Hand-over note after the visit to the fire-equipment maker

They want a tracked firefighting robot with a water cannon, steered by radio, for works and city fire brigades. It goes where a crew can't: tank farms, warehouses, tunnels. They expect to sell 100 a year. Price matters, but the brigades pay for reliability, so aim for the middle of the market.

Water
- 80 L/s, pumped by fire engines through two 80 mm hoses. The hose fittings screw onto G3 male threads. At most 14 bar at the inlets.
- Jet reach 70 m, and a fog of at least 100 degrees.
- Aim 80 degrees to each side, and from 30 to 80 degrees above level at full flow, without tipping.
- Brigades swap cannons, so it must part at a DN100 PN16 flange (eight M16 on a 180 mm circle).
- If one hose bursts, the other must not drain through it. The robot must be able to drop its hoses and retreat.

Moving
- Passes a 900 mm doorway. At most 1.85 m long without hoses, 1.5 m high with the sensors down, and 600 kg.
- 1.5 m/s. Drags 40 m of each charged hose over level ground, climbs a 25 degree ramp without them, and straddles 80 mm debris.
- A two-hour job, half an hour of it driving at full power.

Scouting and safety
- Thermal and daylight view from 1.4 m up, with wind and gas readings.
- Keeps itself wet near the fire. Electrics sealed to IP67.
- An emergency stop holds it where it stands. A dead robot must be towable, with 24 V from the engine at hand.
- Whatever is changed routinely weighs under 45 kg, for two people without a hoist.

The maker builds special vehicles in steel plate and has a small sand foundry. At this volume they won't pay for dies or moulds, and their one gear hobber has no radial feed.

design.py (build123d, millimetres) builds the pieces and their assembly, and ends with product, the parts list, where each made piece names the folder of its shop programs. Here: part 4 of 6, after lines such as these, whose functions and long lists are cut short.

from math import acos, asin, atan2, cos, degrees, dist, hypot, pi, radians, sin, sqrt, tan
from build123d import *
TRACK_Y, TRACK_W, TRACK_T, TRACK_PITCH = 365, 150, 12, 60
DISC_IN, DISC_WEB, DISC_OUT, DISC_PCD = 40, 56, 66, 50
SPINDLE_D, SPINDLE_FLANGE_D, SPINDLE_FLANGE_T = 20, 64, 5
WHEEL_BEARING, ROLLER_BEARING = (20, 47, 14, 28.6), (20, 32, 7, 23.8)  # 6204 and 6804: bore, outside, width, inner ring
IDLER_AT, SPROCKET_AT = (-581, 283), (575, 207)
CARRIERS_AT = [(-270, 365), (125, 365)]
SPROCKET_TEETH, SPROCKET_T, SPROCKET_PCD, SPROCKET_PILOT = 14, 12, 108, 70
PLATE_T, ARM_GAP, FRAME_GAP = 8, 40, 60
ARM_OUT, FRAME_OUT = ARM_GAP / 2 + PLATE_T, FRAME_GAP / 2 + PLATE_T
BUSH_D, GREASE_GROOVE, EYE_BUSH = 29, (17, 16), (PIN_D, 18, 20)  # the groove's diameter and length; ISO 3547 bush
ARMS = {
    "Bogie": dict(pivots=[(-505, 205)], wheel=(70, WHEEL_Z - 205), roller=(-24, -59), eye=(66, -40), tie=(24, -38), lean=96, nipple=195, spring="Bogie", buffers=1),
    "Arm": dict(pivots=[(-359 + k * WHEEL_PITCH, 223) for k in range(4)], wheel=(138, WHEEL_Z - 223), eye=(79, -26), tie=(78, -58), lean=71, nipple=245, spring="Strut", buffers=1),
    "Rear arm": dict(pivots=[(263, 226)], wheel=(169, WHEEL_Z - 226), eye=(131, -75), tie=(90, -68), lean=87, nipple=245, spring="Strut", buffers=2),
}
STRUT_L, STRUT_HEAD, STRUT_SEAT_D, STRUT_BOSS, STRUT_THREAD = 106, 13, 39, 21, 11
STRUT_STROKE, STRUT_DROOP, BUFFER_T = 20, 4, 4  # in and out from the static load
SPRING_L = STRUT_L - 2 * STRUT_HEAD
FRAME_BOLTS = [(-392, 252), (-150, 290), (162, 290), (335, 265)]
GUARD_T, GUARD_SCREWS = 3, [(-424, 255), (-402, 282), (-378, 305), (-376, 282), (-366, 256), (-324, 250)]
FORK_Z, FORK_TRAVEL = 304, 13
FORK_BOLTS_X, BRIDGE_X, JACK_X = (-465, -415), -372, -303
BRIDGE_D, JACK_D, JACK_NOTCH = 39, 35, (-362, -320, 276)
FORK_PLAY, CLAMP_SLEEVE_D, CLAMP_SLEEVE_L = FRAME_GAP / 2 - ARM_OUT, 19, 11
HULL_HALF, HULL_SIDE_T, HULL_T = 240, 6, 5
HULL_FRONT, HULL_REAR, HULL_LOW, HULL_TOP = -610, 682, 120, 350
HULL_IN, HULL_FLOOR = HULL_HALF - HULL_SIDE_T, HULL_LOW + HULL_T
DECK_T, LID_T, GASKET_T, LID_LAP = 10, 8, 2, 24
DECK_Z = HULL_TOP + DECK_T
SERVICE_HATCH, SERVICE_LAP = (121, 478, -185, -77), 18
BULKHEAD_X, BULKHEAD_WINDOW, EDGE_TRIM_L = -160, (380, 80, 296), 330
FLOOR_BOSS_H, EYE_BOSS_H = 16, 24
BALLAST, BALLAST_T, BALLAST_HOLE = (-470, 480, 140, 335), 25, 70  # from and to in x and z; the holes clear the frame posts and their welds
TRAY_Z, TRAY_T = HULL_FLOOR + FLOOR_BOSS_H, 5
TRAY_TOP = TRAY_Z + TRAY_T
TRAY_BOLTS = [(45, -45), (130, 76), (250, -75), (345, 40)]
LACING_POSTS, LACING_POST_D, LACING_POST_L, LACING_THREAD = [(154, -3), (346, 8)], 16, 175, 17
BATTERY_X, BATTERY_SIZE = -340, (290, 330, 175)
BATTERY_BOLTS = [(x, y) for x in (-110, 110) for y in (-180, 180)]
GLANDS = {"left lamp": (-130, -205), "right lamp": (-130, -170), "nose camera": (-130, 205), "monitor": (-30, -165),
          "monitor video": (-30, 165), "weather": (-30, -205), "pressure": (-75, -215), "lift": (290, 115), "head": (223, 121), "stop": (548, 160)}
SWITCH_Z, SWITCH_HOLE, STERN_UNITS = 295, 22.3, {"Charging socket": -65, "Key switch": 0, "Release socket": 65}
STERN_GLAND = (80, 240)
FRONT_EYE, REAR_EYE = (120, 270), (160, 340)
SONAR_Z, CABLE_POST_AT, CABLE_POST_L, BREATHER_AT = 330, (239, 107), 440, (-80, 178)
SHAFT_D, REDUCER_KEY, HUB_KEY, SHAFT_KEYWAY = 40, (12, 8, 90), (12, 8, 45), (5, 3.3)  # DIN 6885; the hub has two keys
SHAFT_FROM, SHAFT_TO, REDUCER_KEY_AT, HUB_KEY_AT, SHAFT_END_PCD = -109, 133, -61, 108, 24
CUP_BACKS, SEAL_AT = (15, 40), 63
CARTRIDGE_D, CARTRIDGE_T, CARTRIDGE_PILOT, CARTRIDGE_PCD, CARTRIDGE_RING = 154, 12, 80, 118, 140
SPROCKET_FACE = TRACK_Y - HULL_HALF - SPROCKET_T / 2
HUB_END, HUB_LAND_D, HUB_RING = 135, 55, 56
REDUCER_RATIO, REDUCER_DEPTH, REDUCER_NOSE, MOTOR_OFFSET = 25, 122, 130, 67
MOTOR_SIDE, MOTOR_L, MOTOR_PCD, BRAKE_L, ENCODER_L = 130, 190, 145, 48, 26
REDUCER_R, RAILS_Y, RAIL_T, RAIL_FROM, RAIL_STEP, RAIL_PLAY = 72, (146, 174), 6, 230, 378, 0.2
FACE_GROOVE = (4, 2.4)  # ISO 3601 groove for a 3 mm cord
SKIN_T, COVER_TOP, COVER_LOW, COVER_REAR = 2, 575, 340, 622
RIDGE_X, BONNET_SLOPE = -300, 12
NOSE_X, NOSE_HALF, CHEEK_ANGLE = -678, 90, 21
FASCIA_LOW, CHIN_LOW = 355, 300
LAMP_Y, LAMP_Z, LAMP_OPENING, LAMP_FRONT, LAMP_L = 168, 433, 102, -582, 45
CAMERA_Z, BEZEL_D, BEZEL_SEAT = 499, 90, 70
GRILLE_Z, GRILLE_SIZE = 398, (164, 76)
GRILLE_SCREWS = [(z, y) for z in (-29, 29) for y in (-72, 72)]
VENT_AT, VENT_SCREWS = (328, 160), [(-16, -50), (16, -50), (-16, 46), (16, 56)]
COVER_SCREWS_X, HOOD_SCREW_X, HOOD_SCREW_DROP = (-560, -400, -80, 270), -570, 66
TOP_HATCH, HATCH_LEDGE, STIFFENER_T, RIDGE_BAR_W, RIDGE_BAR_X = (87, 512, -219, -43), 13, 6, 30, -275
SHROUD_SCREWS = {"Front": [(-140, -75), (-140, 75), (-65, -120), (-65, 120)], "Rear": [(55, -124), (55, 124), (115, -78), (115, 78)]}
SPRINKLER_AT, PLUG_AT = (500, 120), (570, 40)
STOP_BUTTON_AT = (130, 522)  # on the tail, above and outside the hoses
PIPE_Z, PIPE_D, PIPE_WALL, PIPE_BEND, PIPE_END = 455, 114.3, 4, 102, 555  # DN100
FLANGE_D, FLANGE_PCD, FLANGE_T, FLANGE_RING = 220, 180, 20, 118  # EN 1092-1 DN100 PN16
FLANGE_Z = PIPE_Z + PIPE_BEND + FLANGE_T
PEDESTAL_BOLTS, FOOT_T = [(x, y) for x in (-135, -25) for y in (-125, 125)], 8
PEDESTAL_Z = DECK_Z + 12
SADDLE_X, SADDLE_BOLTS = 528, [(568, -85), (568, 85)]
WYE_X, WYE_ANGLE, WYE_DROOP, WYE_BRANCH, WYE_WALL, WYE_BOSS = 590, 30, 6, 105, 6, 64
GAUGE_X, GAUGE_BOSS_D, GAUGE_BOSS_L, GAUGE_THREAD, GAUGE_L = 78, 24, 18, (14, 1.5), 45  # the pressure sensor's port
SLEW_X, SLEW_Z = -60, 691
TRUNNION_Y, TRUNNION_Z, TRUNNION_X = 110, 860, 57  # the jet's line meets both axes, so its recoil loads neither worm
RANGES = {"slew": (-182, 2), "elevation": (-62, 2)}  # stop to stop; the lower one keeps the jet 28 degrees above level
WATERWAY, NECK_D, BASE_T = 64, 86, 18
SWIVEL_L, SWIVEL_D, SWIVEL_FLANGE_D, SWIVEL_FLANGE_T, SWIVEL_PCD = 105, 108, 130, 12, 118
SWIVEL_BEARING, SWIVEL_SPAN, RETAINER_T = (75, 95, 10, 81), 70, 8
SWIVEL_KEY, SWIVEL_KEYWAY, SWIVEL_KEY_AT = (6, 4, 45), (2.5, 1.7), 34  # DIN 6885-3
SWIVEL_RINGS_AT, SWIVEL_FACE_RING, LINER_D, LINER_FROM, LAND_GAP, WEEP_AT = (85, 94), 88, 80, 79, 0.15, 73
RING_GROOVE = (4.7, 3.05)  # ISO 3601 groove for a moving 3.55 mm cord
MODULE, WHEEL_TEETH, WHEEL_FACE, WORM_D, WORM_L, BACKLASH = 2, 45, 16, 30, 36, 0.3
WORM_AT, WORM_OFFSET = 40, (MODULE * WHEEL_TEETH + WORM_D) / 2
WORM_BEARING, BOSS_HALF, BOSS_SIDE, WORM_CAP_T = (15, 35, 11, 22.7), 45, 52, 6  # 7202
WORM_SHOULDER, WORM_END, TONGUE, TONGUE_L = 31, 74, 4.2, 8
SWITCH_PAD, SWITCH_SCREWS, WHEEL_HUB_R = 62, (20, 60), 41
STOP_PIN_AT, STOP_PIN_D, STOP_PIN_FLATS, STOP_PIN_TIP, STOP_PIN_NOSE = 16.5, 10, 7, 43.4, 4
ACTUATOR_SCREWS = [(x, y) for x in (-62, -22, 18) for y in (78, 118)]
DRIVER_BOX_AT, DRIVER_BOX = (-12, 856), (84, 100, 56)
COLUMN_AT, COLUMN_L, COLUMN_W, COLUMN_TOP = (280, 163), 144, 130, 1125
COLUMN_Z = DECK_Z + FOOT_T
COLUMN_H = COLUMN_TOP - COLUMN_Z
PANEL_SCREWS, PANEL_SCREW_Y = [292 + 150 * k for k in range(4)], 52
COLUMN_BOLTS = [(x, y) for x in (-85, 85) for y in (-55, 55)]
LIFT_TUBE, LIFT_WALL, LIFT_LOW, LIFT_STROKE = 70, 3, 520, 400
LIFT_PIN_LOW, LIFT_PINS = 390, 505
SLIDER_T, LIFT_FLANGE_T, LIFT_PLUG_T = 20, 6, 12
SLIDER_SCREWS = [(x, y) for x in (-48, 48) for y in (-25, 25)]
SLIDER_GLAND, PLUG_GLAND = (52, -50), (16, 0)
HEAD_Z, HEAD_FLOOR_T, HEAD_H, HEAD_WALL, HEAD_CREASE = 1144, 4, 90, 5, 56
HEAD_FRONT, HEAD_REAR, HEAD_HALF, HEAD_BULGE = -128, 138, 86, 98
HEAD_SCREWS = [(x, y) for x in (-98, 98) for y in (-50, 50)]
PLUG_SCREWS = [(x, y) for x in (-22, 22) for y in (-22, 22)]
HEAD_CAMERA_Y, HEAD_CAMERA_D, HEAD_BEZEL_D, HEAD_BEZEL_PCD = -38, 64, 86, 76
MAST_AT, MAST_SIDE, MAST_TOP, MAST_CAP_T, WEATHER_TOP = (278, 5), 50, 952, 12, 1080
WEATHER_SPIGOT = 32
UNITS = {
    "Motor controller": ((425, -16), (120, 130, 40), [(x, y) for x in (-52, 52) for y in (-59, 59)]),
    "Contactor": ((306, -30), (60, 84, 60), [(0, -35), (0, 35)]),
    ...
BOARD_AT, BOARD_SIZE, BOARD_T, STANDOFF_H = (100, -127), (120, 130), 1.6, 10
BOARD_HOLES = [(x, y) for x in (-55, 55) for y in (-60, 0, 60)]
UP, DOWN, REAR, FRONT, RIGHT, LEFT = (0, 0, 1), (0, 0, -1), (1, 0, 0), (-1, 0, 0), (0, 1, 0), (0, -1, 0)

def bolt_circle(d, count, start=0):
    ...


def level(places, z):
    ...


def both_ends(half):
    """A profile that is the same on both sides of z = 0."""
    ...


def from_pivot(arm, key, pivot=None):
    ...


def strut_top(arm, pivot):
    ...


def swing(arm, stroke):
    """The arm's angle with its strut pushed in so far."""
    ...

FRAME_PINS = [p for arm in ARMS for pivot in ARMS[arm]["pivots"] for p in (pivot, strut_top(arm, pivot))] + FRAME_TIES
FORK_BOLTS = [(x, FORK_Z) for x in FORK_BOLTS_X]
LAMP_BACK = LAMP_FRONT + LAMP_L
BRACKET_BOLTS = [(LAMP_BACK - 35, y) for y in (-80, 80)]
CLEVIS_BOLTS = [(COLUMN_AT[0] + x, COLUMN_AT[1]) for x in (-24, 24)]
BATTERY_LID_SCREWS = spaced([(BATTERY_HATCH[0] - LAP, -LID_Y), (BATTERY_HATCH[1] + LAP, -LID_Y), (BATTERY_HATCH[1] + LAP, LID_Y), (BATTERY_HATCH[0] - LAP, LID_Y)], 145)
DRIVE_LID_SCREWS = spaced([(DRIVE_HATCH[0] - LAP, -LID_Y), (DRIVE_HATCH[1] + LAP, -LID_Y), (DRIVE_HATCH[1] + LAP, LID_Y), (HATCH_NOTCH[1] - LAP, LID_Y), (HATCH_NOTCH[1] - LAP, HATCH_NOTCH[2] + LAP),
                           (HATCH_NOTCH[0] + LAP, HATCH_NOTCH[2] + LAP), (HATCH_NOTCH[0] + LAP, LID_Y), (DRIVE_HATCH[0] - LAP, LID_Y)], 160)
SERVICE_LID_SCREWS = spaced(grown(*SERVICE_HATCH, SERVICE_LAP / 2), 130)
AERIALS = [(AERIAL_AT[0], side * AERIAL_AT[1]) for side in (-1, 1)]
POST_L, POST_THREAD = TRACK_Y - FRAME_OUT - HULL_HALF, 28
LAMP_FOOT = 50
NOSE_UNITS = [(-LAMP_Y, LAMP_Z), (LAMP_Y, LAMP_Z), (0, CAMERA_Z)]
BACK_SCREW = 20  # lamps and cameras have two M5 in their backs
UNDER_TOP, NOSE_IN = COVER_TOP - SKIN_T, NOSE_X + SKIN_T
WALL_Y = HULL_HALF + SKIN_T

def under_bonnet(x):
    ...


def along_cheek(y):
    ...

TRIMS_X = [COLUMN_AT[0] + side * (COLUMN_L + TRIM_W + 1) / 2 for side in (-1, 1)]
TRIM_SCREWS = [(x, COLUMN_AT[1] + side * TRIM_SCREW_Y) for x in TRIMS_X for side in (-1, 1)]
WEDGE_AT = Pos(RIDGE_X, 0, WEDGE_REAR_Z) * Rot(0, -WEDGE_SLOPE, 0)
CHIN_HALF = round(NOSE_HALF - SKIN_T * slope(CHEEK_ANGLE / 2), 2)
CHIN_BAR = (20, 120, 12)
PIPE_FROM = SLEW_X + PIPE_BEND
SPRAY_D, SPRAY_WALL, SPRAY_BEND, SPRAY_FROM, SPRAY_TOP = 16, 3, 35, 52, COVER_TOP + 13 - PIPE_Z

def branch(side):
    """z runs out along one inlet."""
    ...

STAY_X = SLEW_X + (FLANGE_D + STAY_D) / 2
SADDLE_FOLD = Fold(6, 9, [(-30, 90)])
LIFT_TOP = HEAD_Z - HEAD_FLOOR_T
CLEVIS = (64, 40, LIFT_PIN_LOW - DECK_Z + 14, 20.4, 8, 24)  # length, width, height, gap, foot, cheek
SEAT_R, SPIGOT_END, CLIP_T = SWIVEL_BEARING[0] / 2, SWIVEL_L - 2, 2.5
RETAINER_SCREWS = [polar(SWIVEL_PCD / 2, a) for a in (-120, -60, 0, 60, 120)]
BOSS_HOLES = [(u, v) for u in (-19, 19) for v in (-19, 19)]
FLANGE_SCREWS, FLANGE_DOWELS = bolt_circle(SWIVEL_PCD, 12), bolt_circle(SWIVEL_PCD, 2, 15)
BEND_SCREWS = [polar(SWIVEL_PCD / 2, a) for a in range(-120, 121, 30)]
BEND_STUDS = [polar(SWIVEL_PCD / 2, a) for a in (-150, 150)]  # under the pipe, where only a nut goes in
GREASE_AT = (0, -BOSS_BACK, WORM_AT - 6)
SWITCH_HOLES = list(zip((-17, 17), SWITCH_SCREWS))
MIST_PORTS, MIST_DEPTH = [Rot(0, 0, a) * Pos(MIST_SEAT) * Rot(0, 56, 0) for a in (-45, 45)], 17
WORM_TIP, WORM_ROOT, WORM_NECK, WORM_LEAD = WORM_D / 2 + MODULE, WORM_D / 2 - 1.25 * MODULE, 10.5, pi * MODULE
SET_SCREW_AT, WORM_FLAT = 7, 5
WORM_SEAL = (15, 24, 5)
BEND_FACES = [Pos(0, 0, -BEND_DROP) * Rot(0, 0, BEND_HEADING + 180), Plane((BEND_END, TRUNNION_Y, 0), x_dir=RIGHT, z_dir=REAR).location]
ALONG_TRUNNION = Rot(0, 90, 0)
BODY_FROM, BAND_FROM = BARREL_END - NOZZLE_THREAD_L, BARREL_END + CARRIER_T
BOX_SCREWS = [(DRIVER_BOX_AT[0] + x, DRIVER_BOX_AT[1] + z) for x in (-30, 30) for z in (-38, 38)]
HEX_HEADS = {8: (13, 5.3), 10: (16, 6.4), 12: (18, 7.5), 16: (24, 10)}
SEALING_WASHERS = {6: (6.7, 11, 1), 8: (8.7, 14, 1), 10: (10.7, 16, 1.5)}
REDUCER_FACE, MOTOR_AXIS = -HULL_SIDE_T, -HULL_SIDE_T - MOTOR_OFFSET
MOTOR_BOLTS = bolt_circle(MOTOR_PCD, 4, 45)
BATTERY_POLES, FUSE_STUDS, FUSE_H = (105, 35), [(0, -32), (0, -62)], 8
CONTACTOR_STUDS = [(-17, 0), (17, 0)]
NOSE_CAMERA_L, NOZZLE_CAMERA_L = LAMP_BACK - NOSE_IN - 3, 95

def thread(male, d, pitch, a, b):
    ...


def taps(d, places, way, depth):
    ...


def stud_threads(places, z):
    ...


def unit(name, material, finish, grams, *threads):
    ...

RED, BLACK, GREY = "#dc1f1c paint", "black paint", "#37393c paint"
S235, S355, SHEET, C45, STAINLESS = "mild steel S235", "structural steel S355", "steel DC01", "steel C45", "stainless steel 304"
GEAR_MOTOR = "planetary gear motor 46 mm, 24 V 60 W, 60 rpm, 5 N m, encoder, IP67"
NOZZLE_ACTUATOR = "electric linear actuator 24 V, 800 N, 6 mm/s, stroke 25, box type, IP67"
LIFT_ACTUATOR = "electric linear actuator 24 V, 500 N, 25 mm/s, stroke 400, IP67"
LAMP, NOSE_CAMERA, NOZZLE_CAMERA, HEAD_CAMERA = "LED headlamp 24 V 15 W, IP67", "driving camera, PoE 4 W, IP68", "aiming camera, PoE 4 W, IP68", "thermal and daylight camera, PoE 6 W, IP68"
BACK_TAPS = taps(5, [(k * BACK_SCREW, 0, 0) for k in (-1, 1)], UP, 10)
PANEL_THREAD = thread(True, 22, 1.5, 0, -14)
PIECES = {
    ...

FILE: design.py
    "Drain valve": unit("automatic drip valve M12, shuts under pressure", STAINLESS, "stainless steel", 25, thread(True, 12, 1.75, 0, -8)),
    "Gear motor": unit(GEAR_MOTOR, "aluminium and steel", BLACK, 950),
    "Gear motor shaft": unit(GEAR_MOTOR, "stainless steel 420", "steel", 12),
    "Limit switch": unit("twin inductive proximity limit switch 24 V, two 5 mm probes, 1.5 mm range, IP67", STAINLESS, "stainless steel", 70),
    "Nozzle actuator": unit(NOZZLE_ACTUATOR, "aluminium", BLACK, 950, *taps(5, level(ACTUATOR_SCREWS, BAND_FROM), UP, 11)),
    "Nozzle actuator rod": unit(NOZZLE_ACTUATOR, STAINLESS, "chrome", 150),
    "Driver box": unit("CAN motor driver 3 x 24 V 5 A with Ethernet feed-through, IP67", "aluminium", BLACK, 550,
                       *taps(5, [(x - DRIVER_BOX_AT[0], DRIVER_BOX[2] / 2, z - DRIVER_BOX_AT[1]) for x, z in BOX_SCREWS], LEFT, 10)),
    "Lift actuator": unit(LIFT_ACTUATOR, "aluminium and zinc", "aluminium", 1050),
    "Lift actuator rod": unit(LIFT_ACTUATOR, STAINLESS, "chrome", 620),
    "Battery": unit("lithium iron phosphate battery 51.2 V 80 Ah in a steel case with two handles, with BMS protection, remote on/off input and thermistor", "steel", GREY, 38000, *stud_threads(both_ends([BATTERY_POLES]), BATTERY_SIZE[2])),
    "Motor controller": unit("two-channel brushless motor controller 48 V, 2 x 60 A, 130 A peak, two protected 1 A coil outputs, CAN", "aluminium", "aluminium", 900),
    "Contactor": unit("sealed DC contactor 200 A, 48 V coil, with precharge and two stop-loop sockets in series", "plastic", "black plastic", 450, *stud_threads(CONTACTOR_STUDS, UNITS["Contactor"][1][2])),
    "Main fuse": unit("battery terminal fuse block 80 V, 150 A and 30 A", "plastic", "black plastic", 120, *stud_threads(FUSE_STUDS, FUSE_H)),
    "Edge trim": unit("edge trim for 5 mm plate, cut to length", "rubber EPDM", "black rubber", 22),
    "Auxiliary fuse": unit("blade fuse block 80 V: converter 15 A, charger 25 A, stop circuit 3 A", "plastic", "black plastic", 60),
    "Converter": unit("isolated DC-DC converter 48 V to 24 V, 480 W, limited to 20 A, with enable input", "aluminium", "aluminium", 620),
    "Radio": unit("data and video radio 24 V 25 W with CAN and three PoE ports", "aluminium", BLACK, 450),
    "Stop button": unit("emergency stop button 22 mm, 40 mm head, twist release, 1 NC, M8 socket, IP67", "pa6", "red plastic", 60, PANEL_THREAD),
    "Key switch": unit("panel key switch 22 mm, 2 positions, maintained, 1 NO, with lead, IP67", "zinc", "chrome", 80, PANEL_THREAD),
    "Charging socket": unit("charging socket 60 V, two 30 A poles and two pilot pins that its cap bridges, with leads, IP67", "brass", "nickel-plated", 80, PANEL_THREAD),
    "Release socket": unit("panel socket 2-pole 24 V 5 A, keyed, with cap and lead, IP67", "brass", "nickel-plated", 70, PANEL_THREAD),
    "Pressure sensor": unit("pressure transmitter 25 bar, 24 V, CAN, M14 x 1.5, M12 socket, IP67", STAINLESS, "stainless steel", 90, thread(True, *GAUGE_THREAD, 0, -12)),
    "Obstacle sensor": unit("ultrasonic obstacle sensor 24 V, CAN, IP67", "aluminium", "grey paint", 120, PANEL_THREAD),
    "Aerial": unit("sheathed whip aerial, bulkhead mount M16 x 1.5, SMA", "glass fibre", "black plastic", 160, thread(True, 16, 1.5, 0, -12)),
    "Weather sensor": unit("ultrasonic wind sensor with six-gas probe, 24 V 3 W, CAN, IP67", "aluminium", BLACK, 420),
    "Headlamp": unit(LAMP, "aluminium", BLACK, 520, *BACK_TAPS),
    "Headlamp lens": unit(LAMP, "glass", "white plastic", 28),
    "Nose camera": unit(NOSE_CAMERA, STAINLESS, "stainless steel", 800, *BACK_TAPS),
    "Nose camera window": unit(NOSE_CAMERA, "glass", "#1d4a66 plastic", 16),
    "Nozzle camera": unit(NOZZLE_CAMERA, STAINLESS, "stainless steel", 450, *BACK_TAPS),
    "Nozzle camera window": unit(NOZZLE_CAMERA, "glass", "#1d4a66 plastic", 16),
    "Head camera": unit(HEAD_CAMERA, "aluminium", "aluminium", 480),
    "Head camera window": unit(HEAD_CAMERA, "glass", "#40464c plastic", 16),
    **{f"Hex bolt {size}": {"bought": f"ISO4017 {size}", "finish": "stainless steel"} for size in ["M8x25", "M10x16", "M10x25", "M10x35", "M10x70", "M10x90", "M12x100", "M16x35", "M16x55"]},
    **{f"Cap screw {size}": {"bought": f"ISO4762 {size}", "finish": "stainless steel"} for size in ["M3x6", "M4x10", "M4x12", "M5x10", "M5x12", "M5x16", "M6x20", "M6x25", "M6x30", "M8x14", "M8x20", "M8x30"]},
    **{f"Button screw {size}": {"bought": f"ISO7380 {size}", "finish": "stainless steel"} for size in ["M3x10", "M4x6", "M4x8", "M4x16", "M5x12", "M6x8", "M6x10", "M6x12", "M6x16", "M6x20", "M8x10", "M8x30", "M8x35"]},
    **{f"Set screw {size}": {"bought": f"ISO4026 {size}", "finish": "stainless steel"} for size in ["M5x8", "M6x30"]},
    **{f"O ring {size}": {"bought": f"ORING {size}"} for size in ["115x3", "137x3", "53x3", "69x3.55", "70x3", "85x3", "90x3.55"]},
    "Spindle nut": {"bought": "ISO4035 M20x1.5"},
    "Nut M6": {"bought": "ISO4032 M6", "finish": "stainless steel"},
    "Nut M8": {"bought": "ISO4032 M8"},
    "Jack nut": {"bought": "ISO4035 M16"},
    "Cable post": {"bought": "ROD M8x440"},
}


# ======== Where each copy sits, what it moves with, and when it goes on ========
AT, BODIES = {name: [] for name in PIECES}, {"hull": []}
JOINS, JOINTS, STOPS, LOOPS, COUPLES, SPRINGS, DRIVES, ORDER = [], [], [], [], [], [], [], []
FLIP = Rot(180, 0, 0)


def frame(at, z=UP, x=None):
    return Plane(at, x_dir=x or (UP if z[0] else REAR), z_dir=z).location


def point(at, *place):
    return [round(v, 3) for v in (at * Pos(*place)).position]


def way(at, *direction):
    return [round(v, 6) + 0 for v in (at * Pos(*direction)).position - at.position]


def copy(piece, at, body="hull"):
    AT[piece].append(at)
    name = f"{piece}-{len(AT[piece])}"
    BODIES.setdefault(body, []).append(name)
    return name


def join(how, first, *others):
    JOINS.extend([other, first, how] for other in others)


def locked(thread, *screws):
    """Anaerobic compound on the thread: it locks and seals, and yields to a spanner."""
    join("glue", thread, *screws)


def hinge(name, on, at, axis, **more):
    JOINTS.append({"name": name, "type": "hinge", "on": on, "moves": name, "at": at, "axis": axis, **more})


class Bench:
    """The steps of a sub-assembly; without a name, of the robot itself."""

    def __init__(self, name=None, body="hull"):
        self.name, self.body, self.steps = name, body, [] if name else ORDER

    def put(self, names, towards=None, travel=30, **more):
        self.steps.append({"put": list(names), **({"from": towards, "travel": travel} if towards else {}), **more})
        return names

    def fit(self, piece, at, towards=None, travel=30, body=None, **more):
        return self.put([copy(piece, at, body or self.body)], towards, travel, **more)[0]

    def each(self, piece, places, towards, travel=30, body=None):
        return self.put([copy(piece, at, body or self.body) for at in places], towards, travel)

    def screws(self, piece, at, places, body=None):
        """Screws that bear on the plane z = 0 of at."""
        return self.each(piece, [at * Pos(*p) for p in places], way(at, *UP), int(piece.rpartition("x")[2]) + 1, body)

    def sealed_screws(self, piece, at, places, body=None):
        """With a bonded washer under each head, as their holes lead into the hull."""
        d = int(piece.rpartition("M")[2].partition("x")[0])
        self.each(f"Sealing washer M{d}", [at * Pos(*p) for p in places], way(at, *UP), 5, body)
        return self.screws(piece, at * Pos(0, 0, SEALING_WASHERS[d][2]), places, body)

    def clinch(self, sheet, at, places):
        """Nuts pressed into a sheet whose back is the plane z = 0 of at."""
        join("press", sheet, *self.each("Clinch nut", [at * Pos(*p) * FLIP for p in places], way(at, *DOWN), 3))

    def mount(self, other, towards=None, travel=30, **more):
        ORDER.append({"group": other.name, "steps": other.steps})
        self.put(["@" + other.name], towards, travel, **more)


def side_plate(side, inner, t, x=0, z=0):
    """An upright plate drawn in (x, z), from y = inner outward."""
    return frame((x, side * inner + t * (side > 0), z), LEFT)


SIDES = {"left": -1, "right": 1}
robot = Bench()

# ---- Hull: MIG welded
floor = robot.fit("Hull floor", frame((0, 0, HULL_LOW), UP, LEFT))
bulkhead = robot.fit("Bulkhead", frame((BULKHEAD_X, 0, 0), REAR, RIGHT), UP, 240)
join("weld", floor, bulkhead, *robot.each("Floor boss", [Pos(x, y, HULL_FLOOR) for x, y in TRAY_BOLTS + [(BATTERY_X + x, y) for x, y in BATTERY_BOLTS]], UP))
join("weld", floor, *robot.each("Drive rail", [side_plate(s, y, RAIL_T) for s in (-1, 1) for y in RAILS_Y], UP))
walls = [robot.fit("Hull side", side_plate(s, HULL_IN, HULL_SIDE_T), (0, s, 0)) for s in (-1, 1)]
deck = robot.fit("Deck", Pos(0, 0, HULL_TOP), UP)
join("weld", floor, *walls)
join("weld", deck, floor, *walls)
join("weld", bulkhead, deck, *walls)
POSTS = {s: robot.each("Frame post", [frame((x, s * HULL_HALF, z), (0, s, 0)) for x, z in FRAME_BOLTS], (0, s, 0)) for s in (-1, 1)}
for wall, posts in zip(walls, POSTS.values()):
    join("weld", wall, *posts)
for wall, s in zip(walls, (-1, 1)):
    join("weld", wall, robot.fit("Ballast plate", side_plate(s, HULL_HALF, BALLAST_T), (0, s, 0), POST_L + 5))
EYES = [[frame((x, s * y, z), out, RIGHT) for s in (-1, 1)] for x, (y, z), out in ((HULL_FRONT, FRONT_EYE, FRONT), (HULL_REAR, REAR_EYE, REAR))]
for pair in EYES:
    join("weld", floor, *robot.each("Eye boss", pair, way(pair[0], *UP)))
join("weld", deck, "Eye boss-3", "Eye boss-4")  # the deck takes the tow

# ---- Track drives
SPROCKETS, MOTORS = {}, {}
for hand, s in reversed(SIDES.items()):
    out, inward, axle, rotor = (0, s, 0), (0, -s, 0), f"{hand} track", f"{hand} rotor"
    at = frame((SPROCKET_AT[0], s * HULL_HALF, SPROCKET_AT[1]), out)
    nose = frame(point(at, -REDUCER_NOSE, 0, MOTOR_AXIS), REAR)
    drive = Bench(f"{hand} drive")
    case, output, pinion = drive.put([copy("Reducer case", at), copy("Reducer output", at, axle), copy("Reducer pinion", nose, rotor)])
    motor = drive.put([copy("Motor stator", nose), copy("Motor rotor", nose, rotor), copy("Motor brake", nose * Pos(0, 0, -MOTOR_L)), copy("Motor encoder", nose * Pos(0, 0, -MOTOR_L - BRAKE_L))], FRONT, 55)
    drive.screws("Cap screw M8x30", nose * Pos(0, 0, -14) * FLIP, MOTOR_BOLTS)
    robot.mount(drive, path=[[0, -10 * s, 0], [-154, 0, 0], [0, 0, 30], [0, -20 - s * (HULL_IN - MOTOR_OFFSET - 10), 0], [0, 0, 220]])
    cartridge = Bench(f"{hand} cartridge", axle)
    housing = cartridge.fit("Bearing housing", at, body="hull")
    races = [cartridge.put([copy("Taper cup", seat), copy("Taper cone", seat, axle)], way(seat, *UP), 40) for seat in (at * Pos(0, 0, CUP_BACKS[0]) * FLIP, at * Pos(0, 0, CUP_BACKS[1]))]
    seal = cartridge.fit("Shaft seal", at * Pos(0, 0, SEAL_AT), out, body="hull")
    shaft = cartridge.fit("Drive shaft", at, inward, 150)
    cartridge.fit("Reducer key", at * Pos(SHAFT_D / 2 - SHAFT_KEYWAY[0], 0, REDUCER_KEY_AT), REAR)
    cartridge.fit("O ring 137x3", at * Pos(0, 0, FACE_GROOVE[1] / 2), inward, 115, "hull")
    join("press", housing, seal, *[cup for cup, _ in races])
    join("press", shaft, *[cone for _, cone in races])
    robot.mount(cartridge, out, 115)
    robot.sealed_screws("Hex bolt M10x35", at * Pos(0, 0, CARTRIDGE_T), bolt_circle(CARTRIDGE_PCD, 6))
    for end, turn in ((1, 0), (-1, 180)):
        robot.fit("Hub key", at * Rot(0, 0, turn) * Pos(SHAFT_D / 2 - SHAFT_KEYWAY[0], 0, HUB_KEY_AT), body=axle, path=[[5.2 * end, 0, 0], [0, 60 * s, 0]])
    hub = robot.fit("Sprocket hub", at, out, 80, axle)
    robot.fit("Bearing shim", at * Pos(0, 0, SHAFT_TO), out, body=axle)
    robot.fit("O ring 53x3", at * Pos(0, 0, HUB_END - FACE_GROOVE[1] / 2), out, 10, axle)
    robot.fit("End plate", at * Pos(0, 0, HUB_END), out, body=axle)
    locked(shaft, *robot.sealed_screws("Cap screw M6x20", at * Pos(0, 0, HUB_END + 6), bolt_circle(SHAFT_END_PCD, 4, 45), axle))
    SPROCKETS[hand], MOTORS[hand] = robot.fit("Sprocket", at * Pos(0, 0, SPROCKET_FACE), out, 40, axle), (nose, motor)
    locked(hub, *robot.screws("Hex bolt M8x25", at * Pos(0, 0, SPROCKET_FACE + SPROCKET_T), bolt_circle(SPROCKET_PCD, 8, 22.5), axle))
    hinge(axle, "hull", point(at), LEFT)
    hinge(rotor, "hull", point(nose), REAR)
    COUPLES.append({"follows": rotor, "drive": axle, "ratio": s * REDUCER_RATIO, "between": [pinion, output], "unit": True})
    DRIVES.append({"joint": axle, "by": motor[:2], "rated": 188, "peak": 400, "speed": 720, "brake": True})


# ---- Suspension frames, wheels and tracks
def bearing_hub(bench, piece, at, wheel):
    """A hub with its two bearings and their sleeve, set into the inner plate with retaining compound."""
    size, bearing = ("Wheel", WHEEL_BEARING) if piece in ("Wheel hub", "Rear hub") else ("Roller", ROLLER_BEARING)
    press = Bench(f"{wheel} hub", bench.body)
    hub = press.fit(piece, at)
    for end in (at, at * FLIP):
        seat = end * Pos(0, 0, ARM_OUT - bearing[2])
        outer, _ = press.put([copy(f"{size} outer ring", seat, bench.body), copy(f"{size} inner ring", seat, wheel)], way(end, *UP))
        join("press", hub, outer)
        if end is at:
            press.fit(f"{size} sleeve", at, way(at, *DOWN), 65, wheel)
    bench.mount(press, way(at, *UP), 80)
    return hub


def seated(how, plates, hubs):
    for plate in plates:
        join(how, plate, *hubs)


def wheel_pair(bench, disc, at, wheel, on, hand, track):
    outer = Bench(f"{wheel} outer disc", wheel)
    spindle = outer.fit("Spindle", at)
    rim = outer.fit(disc, at, way(at, *DOWN), 140)
    locked(rim, *outer.screws("Button screw M6x16", at * Pos(0, 0, DISC_WEB + SPINDLE_FLANGE_T), bolt_circle(DISC_PCD, 4)))
    bench.mount(outer, way(at, *UP), 120)
    bench.fit(disc, at * FLIP, way(at, *DOWN), 45, wheel)
    locked(spindle, bench.fit("Spindle nut", at * FLIP * Pos(0, 0, DISC_WEB), way(at, *DOWN), 15, wheel))
    hinge(wheel, on, point(at), LEFT)
    COUPLES.append({"follows": wheel, "drive": f"{hand} track", "between": [rim, SPROCKETS[hand]], "belt": track})


for number, (hand, s) in enumerate(SIDES.items(), 1):
    out, wheels = (0, s, 0), []
    axis = lambda place, v=0: frame((place[0], s * (TRACK_Y + v), place[1]), out)
    gear = Bench(f"{hand} frame")
    inner_frame = gear.fit("Inner frame plate", side_plate(s, TRACK_Y - FRAME_OUT, PLATE_T))
    fork = Bench(f"{hand} fork")
    inner = fork.fit("Fork plate", side_plate(s, TRACK_Y - ARM_OUT, PLATE_T))
    wheels.append(("Idler wheel", axis(IDLER_AT), f"{hand} idler", "hull"))
    hubs = [bearing_hub(fork, "Wheel hub", *wheels[-1][1:3])]
    fork.fit("Tension bridge", axis((BRIDGE_X, FORK_Z)), out)
    fork.each("Arm pin", map(axis, FORK_BOLTS), out)
    seated("glue", [inner, fork.fit("Fork plate", side_plate(s, TRACK_Y + ARM_GAP / 2, PLATE_T), out)], hubs)
    gear.mount(fork, out, 80)
    gear.fit("Slide strip", side_plate(s, TRACK_Y + ARM_OUT, FORK_PLAY), out)
    jack, along_jack = Bench(f"{hand} jack"), lambda x: frame((x, s * TRACK_Y, FORK_Z), FRONT)
    jack.fit("Hex bolt M16x55", along_jack(BRIDGE_X + BRIDGE_D / 2 + HEX_HEADS[16][1]))  # its head pushes the bridge
    jack.fit("Jack nut", along_jack(JACK_X - JACK_D / 2), REAR, 45)
    jack.fit("Jack post", axis((JACK_X, FORK_Z)), REAR, 36)
    gear.mount(jack, out, 80)
    for k, (kind, pivot) in enumerate([(kind, pivot) for kind in ARMS for pivot in ARMS[kind]["pivots"]], 1):
        name, eye, top = f"{hand} arm {k}", from_pivot(kind, "eye", pivot), strut_top(kind, pivot)
        lean = (cos(radians(ARMS[kind]["lean"])), 0, sin(radians(ARMS[kind]["lean"])))
        low = frame(point(axis(eye)), lean, (lean[2], 0, -lean[0]))
        guide, plunger = f"{hand} strut {k}", f"{hand} plunger {k}"
        strut = Bench(guide, guide)
        barrel, ram = strut.put([copy("Damper body", low, guide), copy("Damper rod", low, plunger)])
        buffers = [strut.fit("Buffer", low * Pos(0, 0, STRUT_BOSS + n * BUFFER_T), way(low, *DOWN), 30, plunger) for n in reversed(range(ARMS[kind]["buffers"]))]
        spring = strut.fit(f"{ARMS[kind]['spring']} spring", low * Pos(0, 0, STRUT_HEAD), way(low, *DOWN), 90, "hull")
        rod_end = strut.fit("Strut eye", low, way(low, *DOWN), 15, plunger)
        locked(ram, rod_end)
        join("press", rod_end, strut.fit("Eye bush", low * frame((0, 0, 0), RIGHT), out, 35, plunger))
        arm = Bench(name, name)
        inner = arm.fit(f"{kind} plate", side_plate(s, TRACK_Y - ARM_OUT, PLATE_T, *pivot))
        bush_at, hubs = axis(pivot) * Rot(0, 0, -s * ARMS[kind]["nipple"]), []
        bush = arm.fit("Pivot bush", bush_at, out)
        arm.fit("Grease nipple", bush_at * frame((BUSH_D / 2, 0, 0), REAR), way(bush_at, *REAR), 10)
        for key, hub, disc, wheel in (("wheel", "Rear hub" if kind == "Rear arm" else "Wheel hub", "Road wheel", f"{hand} wheel {k}"), ("roller", "Roller hub", "Roller", f"{hand} approach roller")):
            if key in ARMS[kind]:
                wheels.append((disc, axis(from_pivot(kind, key, pivot)), wheel, name))
                hubs.append(bearing_hub(arm, hub, *wheels[-1][1:3]))
        ties = [eye, from_pivot(kind, "tie", pivot)]
        arm.mount(strut, out, 60)
        arm.each("Arm pin", map(axis, ties), out, 60)
        cheeks = [inner, arm.fit(f"{kind} plate", side_plate(s, TRACK_Y + ARM_GAP / 2, PLATE_T, *pivot), out)]
        seated("press", cheeks, [bush])
        seated("glue", cheeks, hubs)
        arm.each("Hex bolt M10x70", [axis(p, ARM_OUT) for p in ties], out, 71)
        arm.each("Lock nut", [axis(p, -ARM_OUT) * FLIP for p in ties], (0, -s, 0), 15)
        gear.mount(arm, out, 80)
        bump = STRUT_STROKE - len(buffers) * BUFFER_T  # the rear arm has less, as its hub nears the sprocket
        hinge(name, "hull", point(axis(pivot)), LEFT, range=[swing(kind, -STRUT_DROOP), swing(kind, bump)])
        hinge(guide, "hull", point(axis(top)), LEFT)
        JOINTS.append({"name": plunger, "type": "slide", "on": guide, "moves": plunger, "at": point(low), "axis": lean, "range": [-STRUT_DROOP, bump]})
        LOOPS.append({"between": [plunger, name], "at": point(low), "axis": LEFT})
        STOPS += [{"joint": name, "at": swing(kind, stroke), "between": [stop, barrel]} for stroke, stop in ((-STRUT_DROOP, ram), (bump, buffers[0]))]
        SPRINGS.append({"copy": spring, "from": [plunger, point(low, 0, 0, STRUT_HEAD)], "to": [guide, point(low, 0, 0, STRUT_HEAD + SPRING_L)]})
    hubs = []
    for k, place in enumerate(CARRIERS_AT, 1):
        wheels.append(("Roller", axis(place), f"{hand} carrier roller {k}", "hull"))
        hubs.append(bearing_hub(gear, "Carrier hub", *wheels[-1][1:3]))
    gear.each("Frame pin", map(axis, FRAME_PINS), out, 70)
    gear.each("Frame spacer", map(axis, FRAME_BOLTS), out, 70)
    outer_frame = gear.fit("Frame plate", side_plate(s, TRACK_Y + FRAME_GAP / 2, PLATE_T), out)
    seated("glue", [inner_frame, outer_frame], hubs)
    gear.each("Hex bolt M10x90", [axis(p, FRAME_OUT) for p in FRAME_PINS + FORK_BOLTS], out, 91)
    gear.each("Clamp sleeve", [axis(p, -ARM_OUT) * FLIP for p in FORK_BOLTS], (0, -s, 0), 25)
    gear.each("Lock nut", [axis(p, -FRAME_OUT) * FLIP for p in FRAME_PINS] + [axis(p, -ARM_OUT - CLAMP_SLEEVE_L) * FLIP for p in FORK_BOLTS], (0, -s, 0), 15)
    for disc, at, wheel, on in wheels:
        wheel_pair(gear, disc, at * Rot(0, 0, 45), wheel, on, hand, f"Track-{number}")
    robot.mount(gear, path=[[0, 18 * s, 0], [-25, 0, 0], [0, 150 * s, 0]])
    for post, bolt in zip(POSTS[s], robot.each("Hex bolt M12x100", [axis(p, FRAME_OUT) for p in FRAME_BOLTS], out, 101)):
        locked(post, bolt)
    robot.fit("Track", frame((0, s * TRACK_Y, 0), LEFT), in_place="wound")  # endless: it is levered on over the slackened idler and runs with the wheels
    robot.fit("Jack guard", side_plate(s, TRACK_Y + FRAME_OUT, GUARD_T), out, 45)
    locked(outer_frame, *robot.each("Button screw M8x10", [axis(p, FRAME_OUT + GUARD_T) for p in GUARD_SCREWS], out, 45))
for pair in EYES:
    robot.each("Eye bolt", [at * Pos(0, 0, EYE_BOSS_H) for at in pair], way(pair[0], *UP))

# ---- Electrics in the hull
PANEL_UNITS = {name: frame((HULL_REAR, y, SWITCH_Z), REAR) for name, y in STERN_UNITS.items()}
PANEL_UNITS["Obstacle sensor"] = frame((HULL_FRONT, 0, SONAR_Z), FRONT)
for name, at in PANEL_UNITS.items():
    robot.fit(name, at, way(at, *UP), 55)
    robot.fit("Panel nut", at * Pos(0, 0, -HULL_T) * FLIP, path=[way(at, 0, 0, -220), [0, 0, 100]])
robot.fit("Breather", Pos(*BREATHER_AT, DECK_Z), UP)
robot.fit("Panel nut", Pos(*BREATHER_AT, HULL_TOP) * FLIP, path=[[0, 0, -15], [170, 0, 0], [0, 0, 60]])
TIE_MOUNTS = {}


def tie_mount(name, on, at, *way_in, **more):
    TIE_MOUNTS[name] = robot.fit("Tie mount", at, *way_in, **more), at
    join("glue", on, TIE_MOUNTS[name][0])


for name, (x, y) in {"plus": (-70, -60), "minus": (-70, 35), "auxiliary": (-70, -92), "enable": (-70, 0), "obstacle": (-70, -125), "charging": (530, -65), "pilot": (530, -30), "key": (530, 10), "release": (530, 44)}.items():
    tie_mount(name, deck, frame((x, y, HULL_TOP), DOWN), path=[[0, 0, -10], [250 - x, 0, 0], [0, 0, 60]])
for hand, s in SIDES.items():
    tie_mount(f"{hand} aerial", walls[s > 0], frame((450, s * HULL_IN, 315), (0, -s, 0)), path=[[0, -60 * s, 0], [0, 0, 80]])
for edge, turn in ((1, 0), (-1, 180)):
    at = Pos(BULKHEAD_X, 0, BULKHEAD_WINDOW[2] + edge * BULKHEAD_WINDOW[1] / 2) * Rot(turn, 0, 0)
    join("glue", bulkhead, robot.fit("Edge trim", at, path=[[0, 0, -12 * edge], [-100, 0, 0], [0, 0, 110]]))
robot.fit("Battery", Pos(BATTERY_X, 0, TRAY_Z), UP, 230)
robot.screws("Cap screw M8x20", Pos(BATTERY_X, 0, TRAY_Z + 5), BATTERY_BOLTS)
fuse_at = Pos(BATTERY_X + BATTERY_POLES[0], -BATTERY_POLES[1], TRAY_Z + BATTERY_SIZE[2])
robot.fit("Main fuse", fuse_at, UP, 50)
tray = Bench("tray")
tray.fit("Tray", Pos(0, 0, TRAY_Z))
tray.each("Lacing post", [Pos(*place, TRAY_TOP) for place in LACING_POSTS], UP)
tray.screws("Cap screw M8x20", Pos(0, 0, TRAY_Z) * FLIP, [(x, -y) for x, y in LACING_POSTS])
for name, (place, _, fixings) in UNITS.items():
    tray.fit(name, Pos(*place, TRAY_TOP), UP)
    tray.screws("Cap screw M5x10", Pos(*place, TRAY_TOP + 4), fixings)
tray.each("Standoff", [Pos(*BOARD_AT, TRAY_TOP) * Pos(*p) for p in BOARD_HOLES], UP)
tray.fit("Control board", Pos(*BOARD_AT, TRAY_TOP + STANDOFF_H), UP)
tray.screws("Cap screw M3x6", Pos(*BOARD_AT, TRAY_TOP + STANDOFF_H + BOARD_T), BOARD_HOLES)
robot.mount(tray, UP, 230)
robot.screws("Cap screw M8x20", Pos(0, 0, TRAY_TOP), TRAY_BOLTS)
ENTRY_AT = {**{name: Pos(*place, DECK_Z) for name, place in GLANDS.items()}, **{f"{hand} release": frame((HULL_REAR, s * STERN_GLAND[0], STERN_GLAND[1]), REAR) for hand, s in SIDES.items()}}

ENTRIES = {name: robot.fit({"monitor": "Feed", "weather": "Large", "pressure": "Large", "lift": "Large"}.get(name, "Small") + " gland", at, way(at, *UP)) for name, at in ENTRY_AT.items()}
robot.each("Aerial", [Pos(*place, DECK_Z) for place in AERIALS], UP)

# ---- Lamps and nose camera
lamps = Bench("lamps")
lamps.fit("Lamp bracket", frame((LAMP_BACK - LAMP_FOOT / 2, 0, DECK_Z), UP, LEFT))
for (y, z), (name, glass, length) in zip(NOSE_UNITS, [("Headlamp", "Headlamp lens", LAMP_L)] * 2 + [("Nose camera", "Nose camera window", NOSE_CAMERA_L)]):
    at = frame((LAMP_BACK, y, z), FRONT, RIGHT)
    lamps.put([copy(name, at), copy(glass, at * Pos(0, 0, length - 4))], FRONT, 15)
    lamps.screws("Cap screw M5x12", at * Pos(0, 0, -4) * FLIP, [(-BACK_SCREW, 0), (BACK_SCREW, 0)])
robot.mount(lamps, UP)
locked(deck, *robot.screws("Cap screw M8x14", Pos(0, 0, DECK_Z + 4), BRACKET_BOLTS))

# ---- Sensor lift and column
column_at = lambda z: Pos(*COLUMN_AT, z)
robot.fit("Lift clevis", column_at(DECK_Z), UP)
locked(deck, *robot.screws("Cap screw M8x20", Pos(0, 0, DECK_Z + CLEVIS[4]), CLEVIS_BOLTS))
lifter = robot.put([copy("Lift actuator", column_at(LIFT_PIN_LOW)), copy("Lift actuator rod", column_at(LIFT_PIN_LOW), "lift")], UP)
join("press", "Lift clevis-1", robot.fit("Spring pin 8x40", column_at(LIFT_PIN_LOW) * frame((0, -20, 0), RIGHT), RIGHT, 45))
locked(deck, robot.fit("Cable post", Pos(*CABLE_POST_AT, HULL_TOP + CABLE_POST_L), UP))
robot.fit("Nut M8", Pos(*CABLE_POST_AT, HULL_TOP + DECK_T), UP, CABLE_POST_L)
lift = Bench("lift", "lift")
tube = lift.fit("Lift tube", column_at(LIFT_LOW))
join("weld", tube, lift.fit("Lift plug", column_at(LIFT_TOP - LIFT_PLUG_T), UP), lift.fit("Lift flange", column_at(LIFT_LOW - LIFT_FLANGE_T), DOWN))  # TIG
SLIDER_Z = LIFT_LOW - LIFT_FLANGE_T - SLIDER_T
lift.fit("Slider", column_at(SLIDER_Z), DOWN)
lift.each("Wide washer", [column_at(SLIDER_Z - 1.6) * Pos(*p) for p in SLIDER_SCREWS], DOWN)
lift.screws("Cap screw M6x30", column_at(SLIDER_Z - 1.6) * FLIP, SLIDER_SCREWS)
slider_gland = lift.fit("Small gland", column_at(SLIDER_Z + SLIDER_T) * Pos(*SLIDER_GLAND), UP)
plug_gland = lift.fit("Small gland", column_at(LIFT_TOP) * Pos(*PLUG_GLAND), UP)
robot.mount(lift, UP, 430)
join("press", tube, robot.fit("Spring pin 8x70", column_at(LIFT_PIN_LOW + LIFT_PINS) * frame((0, -LIFT_TUBE / 2, 0), RIGHT), RIGHT, 75, "lift"))
column = Bench("column")
foot = column.fit("Column foot", column_at(DECK_Z))
halves = [column.fit(f"Column {hand} half", column_at(COLUMN_Z) * frame((0, s * COLUMN_W / 2, 0), (0, -s, 0), UP), UP) for hand, s in SIDES.items()]
join("weld", foot, *halves)
join("weld", *halves)
column_front = column_at(COLUMN_Z) * frame((-COLUMN_L / 2, 0, 0), FRONT)
panel, panel_at, panel_nuts = Bench("column panel"), column_front * Pos(0, 0, -2 * SKIN_T), [(z, s * PANEL_SCREW_Y) for z in PANEL_SCREWS[:-1] for s in (-1, 1)]
panel.clinch(panel.fit("Column panel", panel_at), panel_at, panel_nuts)
column.mount(panel, UP, COLUMN_H)
column.screws("Button screw M4x6", column_front, panel_nuts)
robot.mount(column, UP, 790)
locked(deck, *robot.screws("Cap screw M8x20", column_at(COLUMN_Z), COLUMN_BOLTS))
robot.fit("Column cap", column_at(COLUMN_TOP), UP, 45)
robot.screws("Button screw M4x16", column_front, [(PANEL_SCREWS[-1], y) for y in (-PANEL_SCREW_Y, -15, 15, PANEL_SCREW_Y)])
robot.screws("Button screw M4x16", column_at(COLUMN_Z) * frame((COLUMN_L / 2, 0, 0), REAR), [(PANEL_SCREWS[-1], s * PANEL_SCREW_Y) for s in (-1, 1)])
JOINTS.append({"name": "lift", "type": "slide", "on": "hull", "moves": "lift", "at": point(column_at(COLUMN_TOP)), "axis": UP, "range": [0, LIFT_STROKE]})
DRIVES.append({"joint": "lift", "by": lifter, "rated": 500, "peak": 750, "speed": 25, "brake": True})  # no brake, but the screw locks itself

# ---- Terminal nuts and lids
STUDS = {"Battery": [(BATTERY_X + BATTERY_POLES[0], s * BATTERY_POLES[1], TRAY_Z + BATTERY_SIZE[2] + 8) for s in (-1, 1)]}
STUDS["Main fuse"] = [point(fuse_at, *place, FUSE_H + 6) for place in FUSE_STUDS]
STUDS["Contactor"] = [point(Pos(*UNITS["Contactor"][0], TRAY_TOP + UNITS["Contactor"][1][2] + 6), *place) for place in CONTACTOR_STUDS]
robot.each("Nut M8", [Pos(x, y, z + 1.5) for studs in STUDS.values() for x, y, z in studs], UP, 220)
SQUEEZED = 0.85 * GASKET_T
LID_TOP = DECK_Z + SQUEEZED + LID_T
HANDLES = {"Battery": [Pos(BATTERY_X + k * 100, k * 70) * Rot(0, 0, 90) for k in (-1, 1)], "Service": [Pos(sum(SERVICE_HATCH[:2]) / 2, sum(SERVICE_HATCH[2:]) / 2)]}
for name, screw, places, z in (("Battery", "M8x20", BATTERY_LID_SCREWS, DECK_Z), ("Drive", "M8x20", DRIVE_LID_SCREWS, DECK_Z), ("Service", "M6x20", SERVICE_LID_SCREWS, LID_TOP)):
    robot.fit(f"{name} gasket", Pos(0, 0, z), UP, 20)
    lid, lid_face = Bench(f"{name.lower()} lid"), Pos(0, 0, z + SQUEEZED + LID_T)
    if name in HANDLES:
        join("weld", lid.fit(f"{name} lid", Pos(0, 0, z + SQUEEZED)), *lid.each("Lid handle", [lid_face * at for at in HANDLES[name]], UP))
        robot.mount(lid, UP, 20)
    else:
        robot.fit(f"{name} lid", Pos(0, 0, z + SQUEEZED), UP, 20)
    robot.sealed_screws(f"Cap screw {screw}", lid_face, places)
for name, (x, y, turn) in {"left lamp": (-310, -170, 0), "right lamp": (-300, 0, -55), "nose camera": (-300, 120, 25)}.items():
    tie_mount(name, "Battery lid-1", Pos(x, y, LID_TOP) * Rot(0, 0, turn), UP)

# ---- Pipework: TIG welded
pipes, wye_at = Bench("pipework"), Pos(PIPE_END, 0, PIPE_Z) * Rot(0, WYE_DROOP, 0) * Pos(WYE_X - PIPE_END, 0)
main = pipes.fit("Main pipe", Pos(0, 0, PIPE_Z))
elbow = pipes.fit("Pipe elbow", frame((PIPE_FROM, 0, PIPE_Z), FRONT), FRONT)
wye = pipes.fit("Inlet wye", wye_at, REAR)
flange = pipes.fit("Riser flange", Pos(SLEW_X, 0, FLANGE_Z), UP)
pedestal = pipes.fit("Pedestal", frame((SLEW_X - 72, 0, PEDESTAL_Z), REAR), FRONT, 130)
join("weld", main, elbow, wye, pipes.fit("Spray pipe", Pos(SPRINKLER_AT[0], 0, PIPE_Z), RIGHT), pipes.fit("Saddle", frame((SADDLE_X + 30, 0, DECK_Z), UP, LEFT), DOWN, 60))
join("weld", flange, elbow, pedestal, pipes.fit("Cable stay", Pos(STAY_X, 0, PIPE_Z + PIPE_D / 2), REAR))
gauge_at = frame((GAUGE_X, -SPRAY_FROM - GAUGE_BOSS_L, PIPE_Z), LEFT)
join("weld", main, "Cable stay-1", pipes.fit("Gauge boss", gauge_at * Pos(0, 0, -GAUGE_BOSS_L), LEFT))
join("weld", pedestal, pipes.fit("Pedestal foot", Pos(0, 0, DECK_Z), DOWN))
INLETS = [wye_at * branch(s) * Pos(0, 0, WYE_BRANCH) for s in (-1, 1)]
join("weld", wye, *[pipes.fit("Inlet nipple", at, way(at, *UP)) for at in INLETS])
locked(wye, pipes.fit("Drain valve", wye_at * Pos(0, 0, -WYE_BOSS) * FLIP, way(wye_at, *DOWN), 9))
locked("Gauge boss-1", pipes.fit("Pressure sensor", gauge_at, LEFT, 15))
robot.mount(pipes, UP, 50)
locked(deck, *robot.screws("Hex bolt M10x25", Pos(0, 0, PEDESTAL_Z), PEDESTAL_BOLTS))
locked(deck, *robot.screws("Hex bolt M10x16", Pos(0, 0, DECK_Z + SADDLE_FOLD.t), SADDLE_BOLTS))

# ---- Rear cover: TIG welded and dressed
cover = Bench("cover")
top = cover.fit("Top panel", Pos(0, 0, UNDER_TOP))
stiffener = cover.fit("Top frame", Pos(0, 0, UNDER_TOP - STIFFENER_T), DOWN)
sides = [cover.fit(piece, side_plate(s, HULL_HALF, SKIN_T), DOWN) for piece, s in (("Side panel", -1), ("Vented side panel", 1))]
tail = cover.fit("Tail panel", frame((COVER_REAR - SKIN_T, 0, PIPE_Z + 70), REAR, RIGHT), REAR)
mast = cover.fit("Mast", Pos(*MAST_AT, COVER_TOP), UP)
join("weld", top, tail, mast, stiffener, *sides)
for side in sides:
    join("weld", side, tail, stiffener)
join("weld", mast, cover.fit("Mast cap", Pos(*MAST_AT, MAST_TOP), UP))
cover.fit("Rear shroud", Pos(SLEW_X, 0, COVER_TOP), UP)
cover.screws("Cap screw M5x12", Pos(SLEW_X, 0, UNDER_TOP) * FLIP, SHROUD_SCREWS["Rear"])
join("snap", top, cover.fit("Blanking plug", Pos(*PLUG_AT, COVER_TOP), UP), cover.fit("Grommet", Pos(*MAST_AT, COVER_TOP), DOWN))
stop_at = frame((COVER_REAR, *STOP_BUTTON_AT), REAR)
cover.fit("Stop button", stop_at, REAR, 55)
cover.fit("Panel nut", stop_at * Pos(0, 0, -SKIN_T) * FLIP, FRONT, 55)
robot.mount(cover, UP, 850)
for s in (-1, 1):
    robot.screws("Button screw M6x12", frame((0, s * WALL_Y, HULL_TOP + DECK_T / 2), (0, s, 0)), [(x, 0) for x in COVER_SCREWS_X])
robot.each("Column trim", [Pos(x, COLUMN_AT[1], COVER_TOP) for x in TRIMS_X], RIGHT, 150)
robot.screws("Button screw M4x8", Pos(0, 0, COVER_TOP + SKIN_T), TRIM_SCREWS)
locked("Spray pipe-1", robot.fit("Sprinkler", Pos(*SPRINKLER_AT, PIPE_Z + SPRAY_TOP - 11), UP))
robot.fit("Weather sensor", Pos(*MAST_AT, MAST_TOP + MAST_CAP_T), UP, 115)
locked("Mast cap-1", *robot.screws("Set screw M5x8", frame((MAST_AT[0] + WEATHER_SPIGOT / 2 + 8, MAST_AT[1], MAST_TOP + MAST_CAP_T / 2), REAR), [(0, 0)]))

# ---- Hood: TIG welded and dressed; chin and lamp masks spot welded. It goes on last.
hood = Bench("hood")
bonnet = hood.fit("Bonnet", Pos(RIDGE_X, 0, UNDER_TOP) * Rot(0, -BONNET_SLOPE, 0))
join("weld", bonnet, *hood.each("Hood tab", [side_plate(s, HULL_HALF - STIFFENER_T, STIFFENER_T, HOOD_SCREW_X, under_bonnet(HOOD_SCREW_X)) for s in (-1, 1)], DOWN))
join("weld", hood.fit("Hood top", Pos(0, 0, UNDER_TOP), REAR), bonnet, hood.fit("Ridge bar", Pos(RIDGE_BAR_X, 0, UNDER_TOP - STIFFENER_T / 2), DOWN),
     *hood.each("Seam tab", [side_plate(s, HULL_HALF - STIFFENER_T, STIFFENER_T) for s in (-1, 1)], DOWN))
nose_at = frame((NOSE_IN, 0, 0), FRONT)
cheek = lambda s, half, z, y: Pos(z, s * half) * Rot(-s * CHEEK_ANGLE, 0, 0) * Pos(0, s * (y - half), SKIN_T)
turn_over = lambda s: Location() if s > 0 else Pos(0, 0, SKIN_T) * FLIP
nose = Bench("nose")
fascia = nose.fit("Fascia", nose_at)
nose.clinch(fascia, nose_at * Pos(GRILLE_Z, 0), GRILLE_SCREWS)
chin = nose.fit("Chin", nose_at * Pos(0, 0, -SKIN_T), REAR)
VENTS = {s: (nose_at * Pos(0, 0, -SKIN_T) * cheek(s, CHIN_HALF, *VENT_AT), [(z, s * y) for z, y in VENT_SCREWS]) for s in (-1, 1)}
for at, places in VENTS.values():
    nose.clinch(chin, at * Pos(0, 0, -SKIN_T), places)
join("weld", fascia, chin,
     *nose.each("Lamp mask", [nose_at * cheek(s, NOSE_HALF, LAMP_Z, along_cheek(LAMP_Y)) * turn_over(s) for s in (-1, 1)], FRONT),
     *nose.each("Lamp tunnel", [frame((LAMP_FRONT - 2, s * LAMP_Y, LAMP_Z), FRONT, (0, s, 0)) for s in (-1, 1)], REAR))
join("weld", chin, nose.fit("Chin bar", Pos(NOSE_IN - CHIN_BAR[0] / 2, 0, CHIN_LOW + CHIN_BAR[2] / 2), FRONT))
hood.mount(nose, FRONT, 100)
wedge = hood.fit("Wedge", WEDGE_AT, UP)
join("weld", bonnet, fascia, wedge)
join("weld", hood.fit("Wedge face", nose_at, FRONT), fascia, wedge)
join("glue", fascia, hood.fit("Camera bezel", nose_at * Pos(CAMERA_Z, 0, SKIN_T), FRONT))  # heat-proof silicone
hood.fit("Front shroud", Pos(SLEW_X, 0, COVER_TOP), UP)
hood.screws("Cap screw M5x12", Pos(SLEW_X, 0, UNDER_TOP) * FLIP, SHROUD_SCREWS["Front"])
hood.fit("Grille", nose_at * Pos(GRILLE_Z, 0, SKIN_T), FRONT)
hood.screws("Button screw M4x6", nose_at * Pos(GRILLE_Z, 0, 2 * SKIN_T), GRILLE_SCREWS)
for s, (at, places) in VENTS.items():
    hood.fit("Vent plate", at * turn_over(s), way(at, *UP))
    hood.screws("Button screw M4x6", at * Pos(0, 0, SKIN_T), places)

# ---- Sensor head
robot.fit("Head floor", column_at(LIFT_TOP), UP, body="lift")
robot.screws("Button screw M6x16", column_at(HEAD_Z), PLUG_SCREWS, "lift")
head, head_eye = Bench("head", "lift"), column_at(HEAD_Z) * frame((HEAD_FRONT, HEAD_CAMERA_Y, HEAD_H / 2), FRONT)
head.fit("Sensor head", column_at(HEAD_Z))
head.put([copy("Head camera", head_eye, "lift"), copy("Head camera window", head_eye * Pos(0, 0, 5), "lift")], FRONT, 75)
head.screws("Button screw M3x10", head_eye * Pos(0, 0, 5), bolt_circle(HEAD_BEZEL_PCD, 4, 45))
robot.mount(head, UP)
robot.screws("Button screw M6x12", column_at(LIFT_TOP) * FLIP, HEAD_SCREWS, "lift")

TURRET = Pos(SLEW_X, 0, 0) * Rot(0, 0, 180)
NOZZLE = TURRET * Pos(0, TRUNNION_Y, TRUNNION_Z)
SWIVELS = {"slew": TURRET * Pos(0, 0, SLEW_Z), "elevation": TURRET * Pos(TRUNNION_X, TRUNNION_Y, TRUNNION_Z) * ALONG_TRUNNION}
GEAR_MOTORS = {}


def swivel(name, piece, place, body, knob, ratio):
    """A worm-driven water swivel, built up on its spigot."""
    at, worm_body = SWIVELS[name], f"{name} worm"
    along, worm_at = way(at, *UP), at * frame((0, -WORM_OFFSET, WORM_AT), REAR, DOWN)
    bench = Bench(f"{name} swivel", body)
    inner = bench.fit(piece, place)
    if piece == "Outlet elbow":
        join("weld", inner, bench.fit("Outlet nipple", place, UP))
    bench.fit("Retainer", at, along, 115, "slew")
    race = lambda z: bench.put([copy("Swivel outer ring", at * Pos(0, 0, z), "slew"), copy("Swivel inner ring", at * Pos(0, 0, z), body)], along, 105)
    located = race(0)
    join("press", inner, located[1])
    bench.fit("Swivel key", at * Pos(SEAT_R - SWIVEL_KEYWAY[0], 0, SWIVEL_KEY_AT), way(at, *REAR), 5)
    stop = bench.fit(f"{name.capitalize()} stop ring", at, along, 95)
    wheel = bench.fit("Worm wheel", at, along, 95)
    race(SWIVEL_SPAN - SWIVEL_BEARING[2])
    join("snap", inner, bench.fit("Circlip", at * Pos(0, 0, SWIVEL_SPAN), along, 35))
    for z in SWIVEL_RINGS_AT:
        bench.fit("O ring 69x3.55", at * Pos(0, 0, z + RING_GROOVE[0] / 2), along, 20)
    shell = Bench(f"{name} housing", "slew")
    housing = shell.fit("Swivel housing", at)
    join("glue", housing, shell.fit("Seal liner", at, along))  # retaining compound, which also seals it
    join("press", housing, *shell.each("Spring pin 5x20", [at * Pos(*p, SWIVEL_L - 11) for p in FLANGE_DOWELS], along, 15))
    bench.mount(shell, along, 105)
    join("glue", housing, located[0])  # a slip fit, kept from creeping by medium-strength retaining compound
    bench.fit("O ring 85x3", at * Pos(0, 0, SWIVEL_L - FACE_GROOVE[1] / 2), along, 5, "slew")
    locked(housing, *bench.screws("Button screw M6x20", at * Pos(0, 0, -RETAINER_T) * FLIP, RETAINER_SCREWS, "slew"))
    worm = bench.fit("Worm", worm_at, way(worm_at, *DOWN), 90, worm_body, lead=WORM_LEAD)
    bench.steps[-1]["at"] = point(worm_at)
    for end in (worm_at, worm_at * FLIP):
        seat = end * Pos(0, 0, WORM_SHOULDER)
        outer, ring = bench.put([copy("Worm outer ring", seat, "slew"), copy("Worm inner ring", seat, worm_body)], way(end, *UP), 45)
        join("press", housing, outer)
        join("press", worm, ring)
    cap_at = worm_at * FLIP * Pos(0, 0, BOSS_HALF)
    cap = bench.fit("Worm cap", cap_at, way(cap_at, *UP), 35, "slew")
    join("press", cap, bench.fit("Worm seal", cap_at * Pos(0, 0, WORM_CAP_T - WORM_SEAL[2]), way(cap_at, *UP), 30, "slew"))
    bench.screws("Cap screw M4x12", cap_at * Pos(0, 0, WORM_CAP_T), BOSS_HOLES, "slew")
    knob_at = cap_at * Pos(0, 0, WORM_CAP_T + 1)
    grip = bench.fit(knob, knob_at, way(cap_at, *UP), 25, worm_body)
    locked(grip, *bench.screws("Set screw M5x8", knob_at * frame((WORM_FLAT + 8, 0, SET_SCREW_AT), REAR), [(0, 0)], worm_body))
    bench.fit("Grease nipple", at * frame(GREASE_AT, LEFT), way(at, *LEFT), 10, "slew")
    pin = bench.fit("Stop pin", at * frame((0, STOP_PIN_TIP, STOP_PIN_AT), RIGHT), way(at, *RIGHT), 20, "slew")
    join("glue", housing, pin)
    STOPS.extend({"joint": name, "at": angle, "between": [pin, stop]} for angle in RANGES[name])
    bench.fit("Limit switch", at * Pos(0, SWITCH_PAD, 0), way(at, *RIGHT), 20, "slew")
    bench.screws("Cap screw M4x10", at * frame((0, SWITCH_PAD + 4, 0), RIGHT), [(x, -z) for x, z in SWITCH_HOLES], "slew")
    hinge(worm_body, "slew", point(worm_at), way(worm_at, *UP))
    COUPLES.append({"follows": worm_body, "drive": name, "ratio": ratio, "between": [worm, wheel]})
    GEAR_MOTORS[name] = worm_at * Pos(0, 0, BOSS_HALF) * Rot(0, 0, 0 if name == "slew" else 180)
    return bench


def gear_motor(bench, name, speed):
    at = GEAR_MOTORS[name]
    motor = bench.put([copy("Gear motor", at, "slew"), copy("Gear motor shaft", at, f"{name} worm")], way(at, *UP), 15)
    bench.screws("Cap screw M4x12", at * Pos(0, 0, WORM_CAP_T), BOSS_HOLES, "slew")
    DRIVES.append({"joint": name, "by": motor, "rated": 90, "peak": 150, "speed": speed, "brake": True})  # 5 N m x 45 x 0.4; no brake, but the worm locks itself


def bend_studs(bench, housing, face):
    locked(housing, *bench.screws("Set screw M6x30", face * Pos(0, 0, SWIVEL_FLANGE_T + 7), BEND_STUDS, "slew"))


def bend_screws(bench, housing, face):
    back = face * Pos(0, 0, SWIVEL_FLANGE_T)
    locked(housing, *bench.screws("Cap screw M6x25", back, BEND_SCREWS, "slew"))
    for x, y in BEND_STUDS:
        bench.fit("Nut M6", back * Pos(x, y), body="slew", path=[way(back, 0, 0, 7.5), way(back, 0, 0.8 * y, 0), way(back, 0, 0, -7), way(back, x / 3, 0, 0)])


hinge("slew", "hull", point(SWIVELS["slew"]), UP, range=RANGES["slew"])
hinge("elevation", "slew", point(SWIVELS["elevation"]), way(SWIVELS["elevation"], *UP), range=RANGES["elevation"])
base_at = TURRET * Pos(0, 0, FLANGE_Z)
turntable = swivel("slew", "Monitor base", base_at, "hull", "Slew knob", WHEEL_TEETH)
gear_motor(turntable, "slew", 7.5)
turntable.fit("O ring 115x3", base_at * Pos(0, 0, FACE_GROOVE[1] / 2), DOWN)
locked("Monitor base-1", *[turntable.fit("Mist nozzle", base_at * port, way(base_at * port, *UP), 10) for port in MIST_PORTS])  # they wet the nose and the tracks' front half
bend_at = TURRET * Pos(0, 0, TRUNNION_Z)
bend_studs(turntable, "Swivel housing-1", bend_at * BEND_FACES[0])
robot.mount(turntable, UP, 50)
for k in (0, 4, 2, 6, 1, 5, 3, 7):  # crosswise
    robot.fit("Hex bolt M16x35", base_at * Pos(*bolt_circle(FLANGE_PCD, 8, 22.5)[k], BASE_T), UP, 56)
upper = swivel("elevation", "Outlet elbow", NOZZLE, "elevation", "Elevation handwheel", -WHEEL_TEETH)
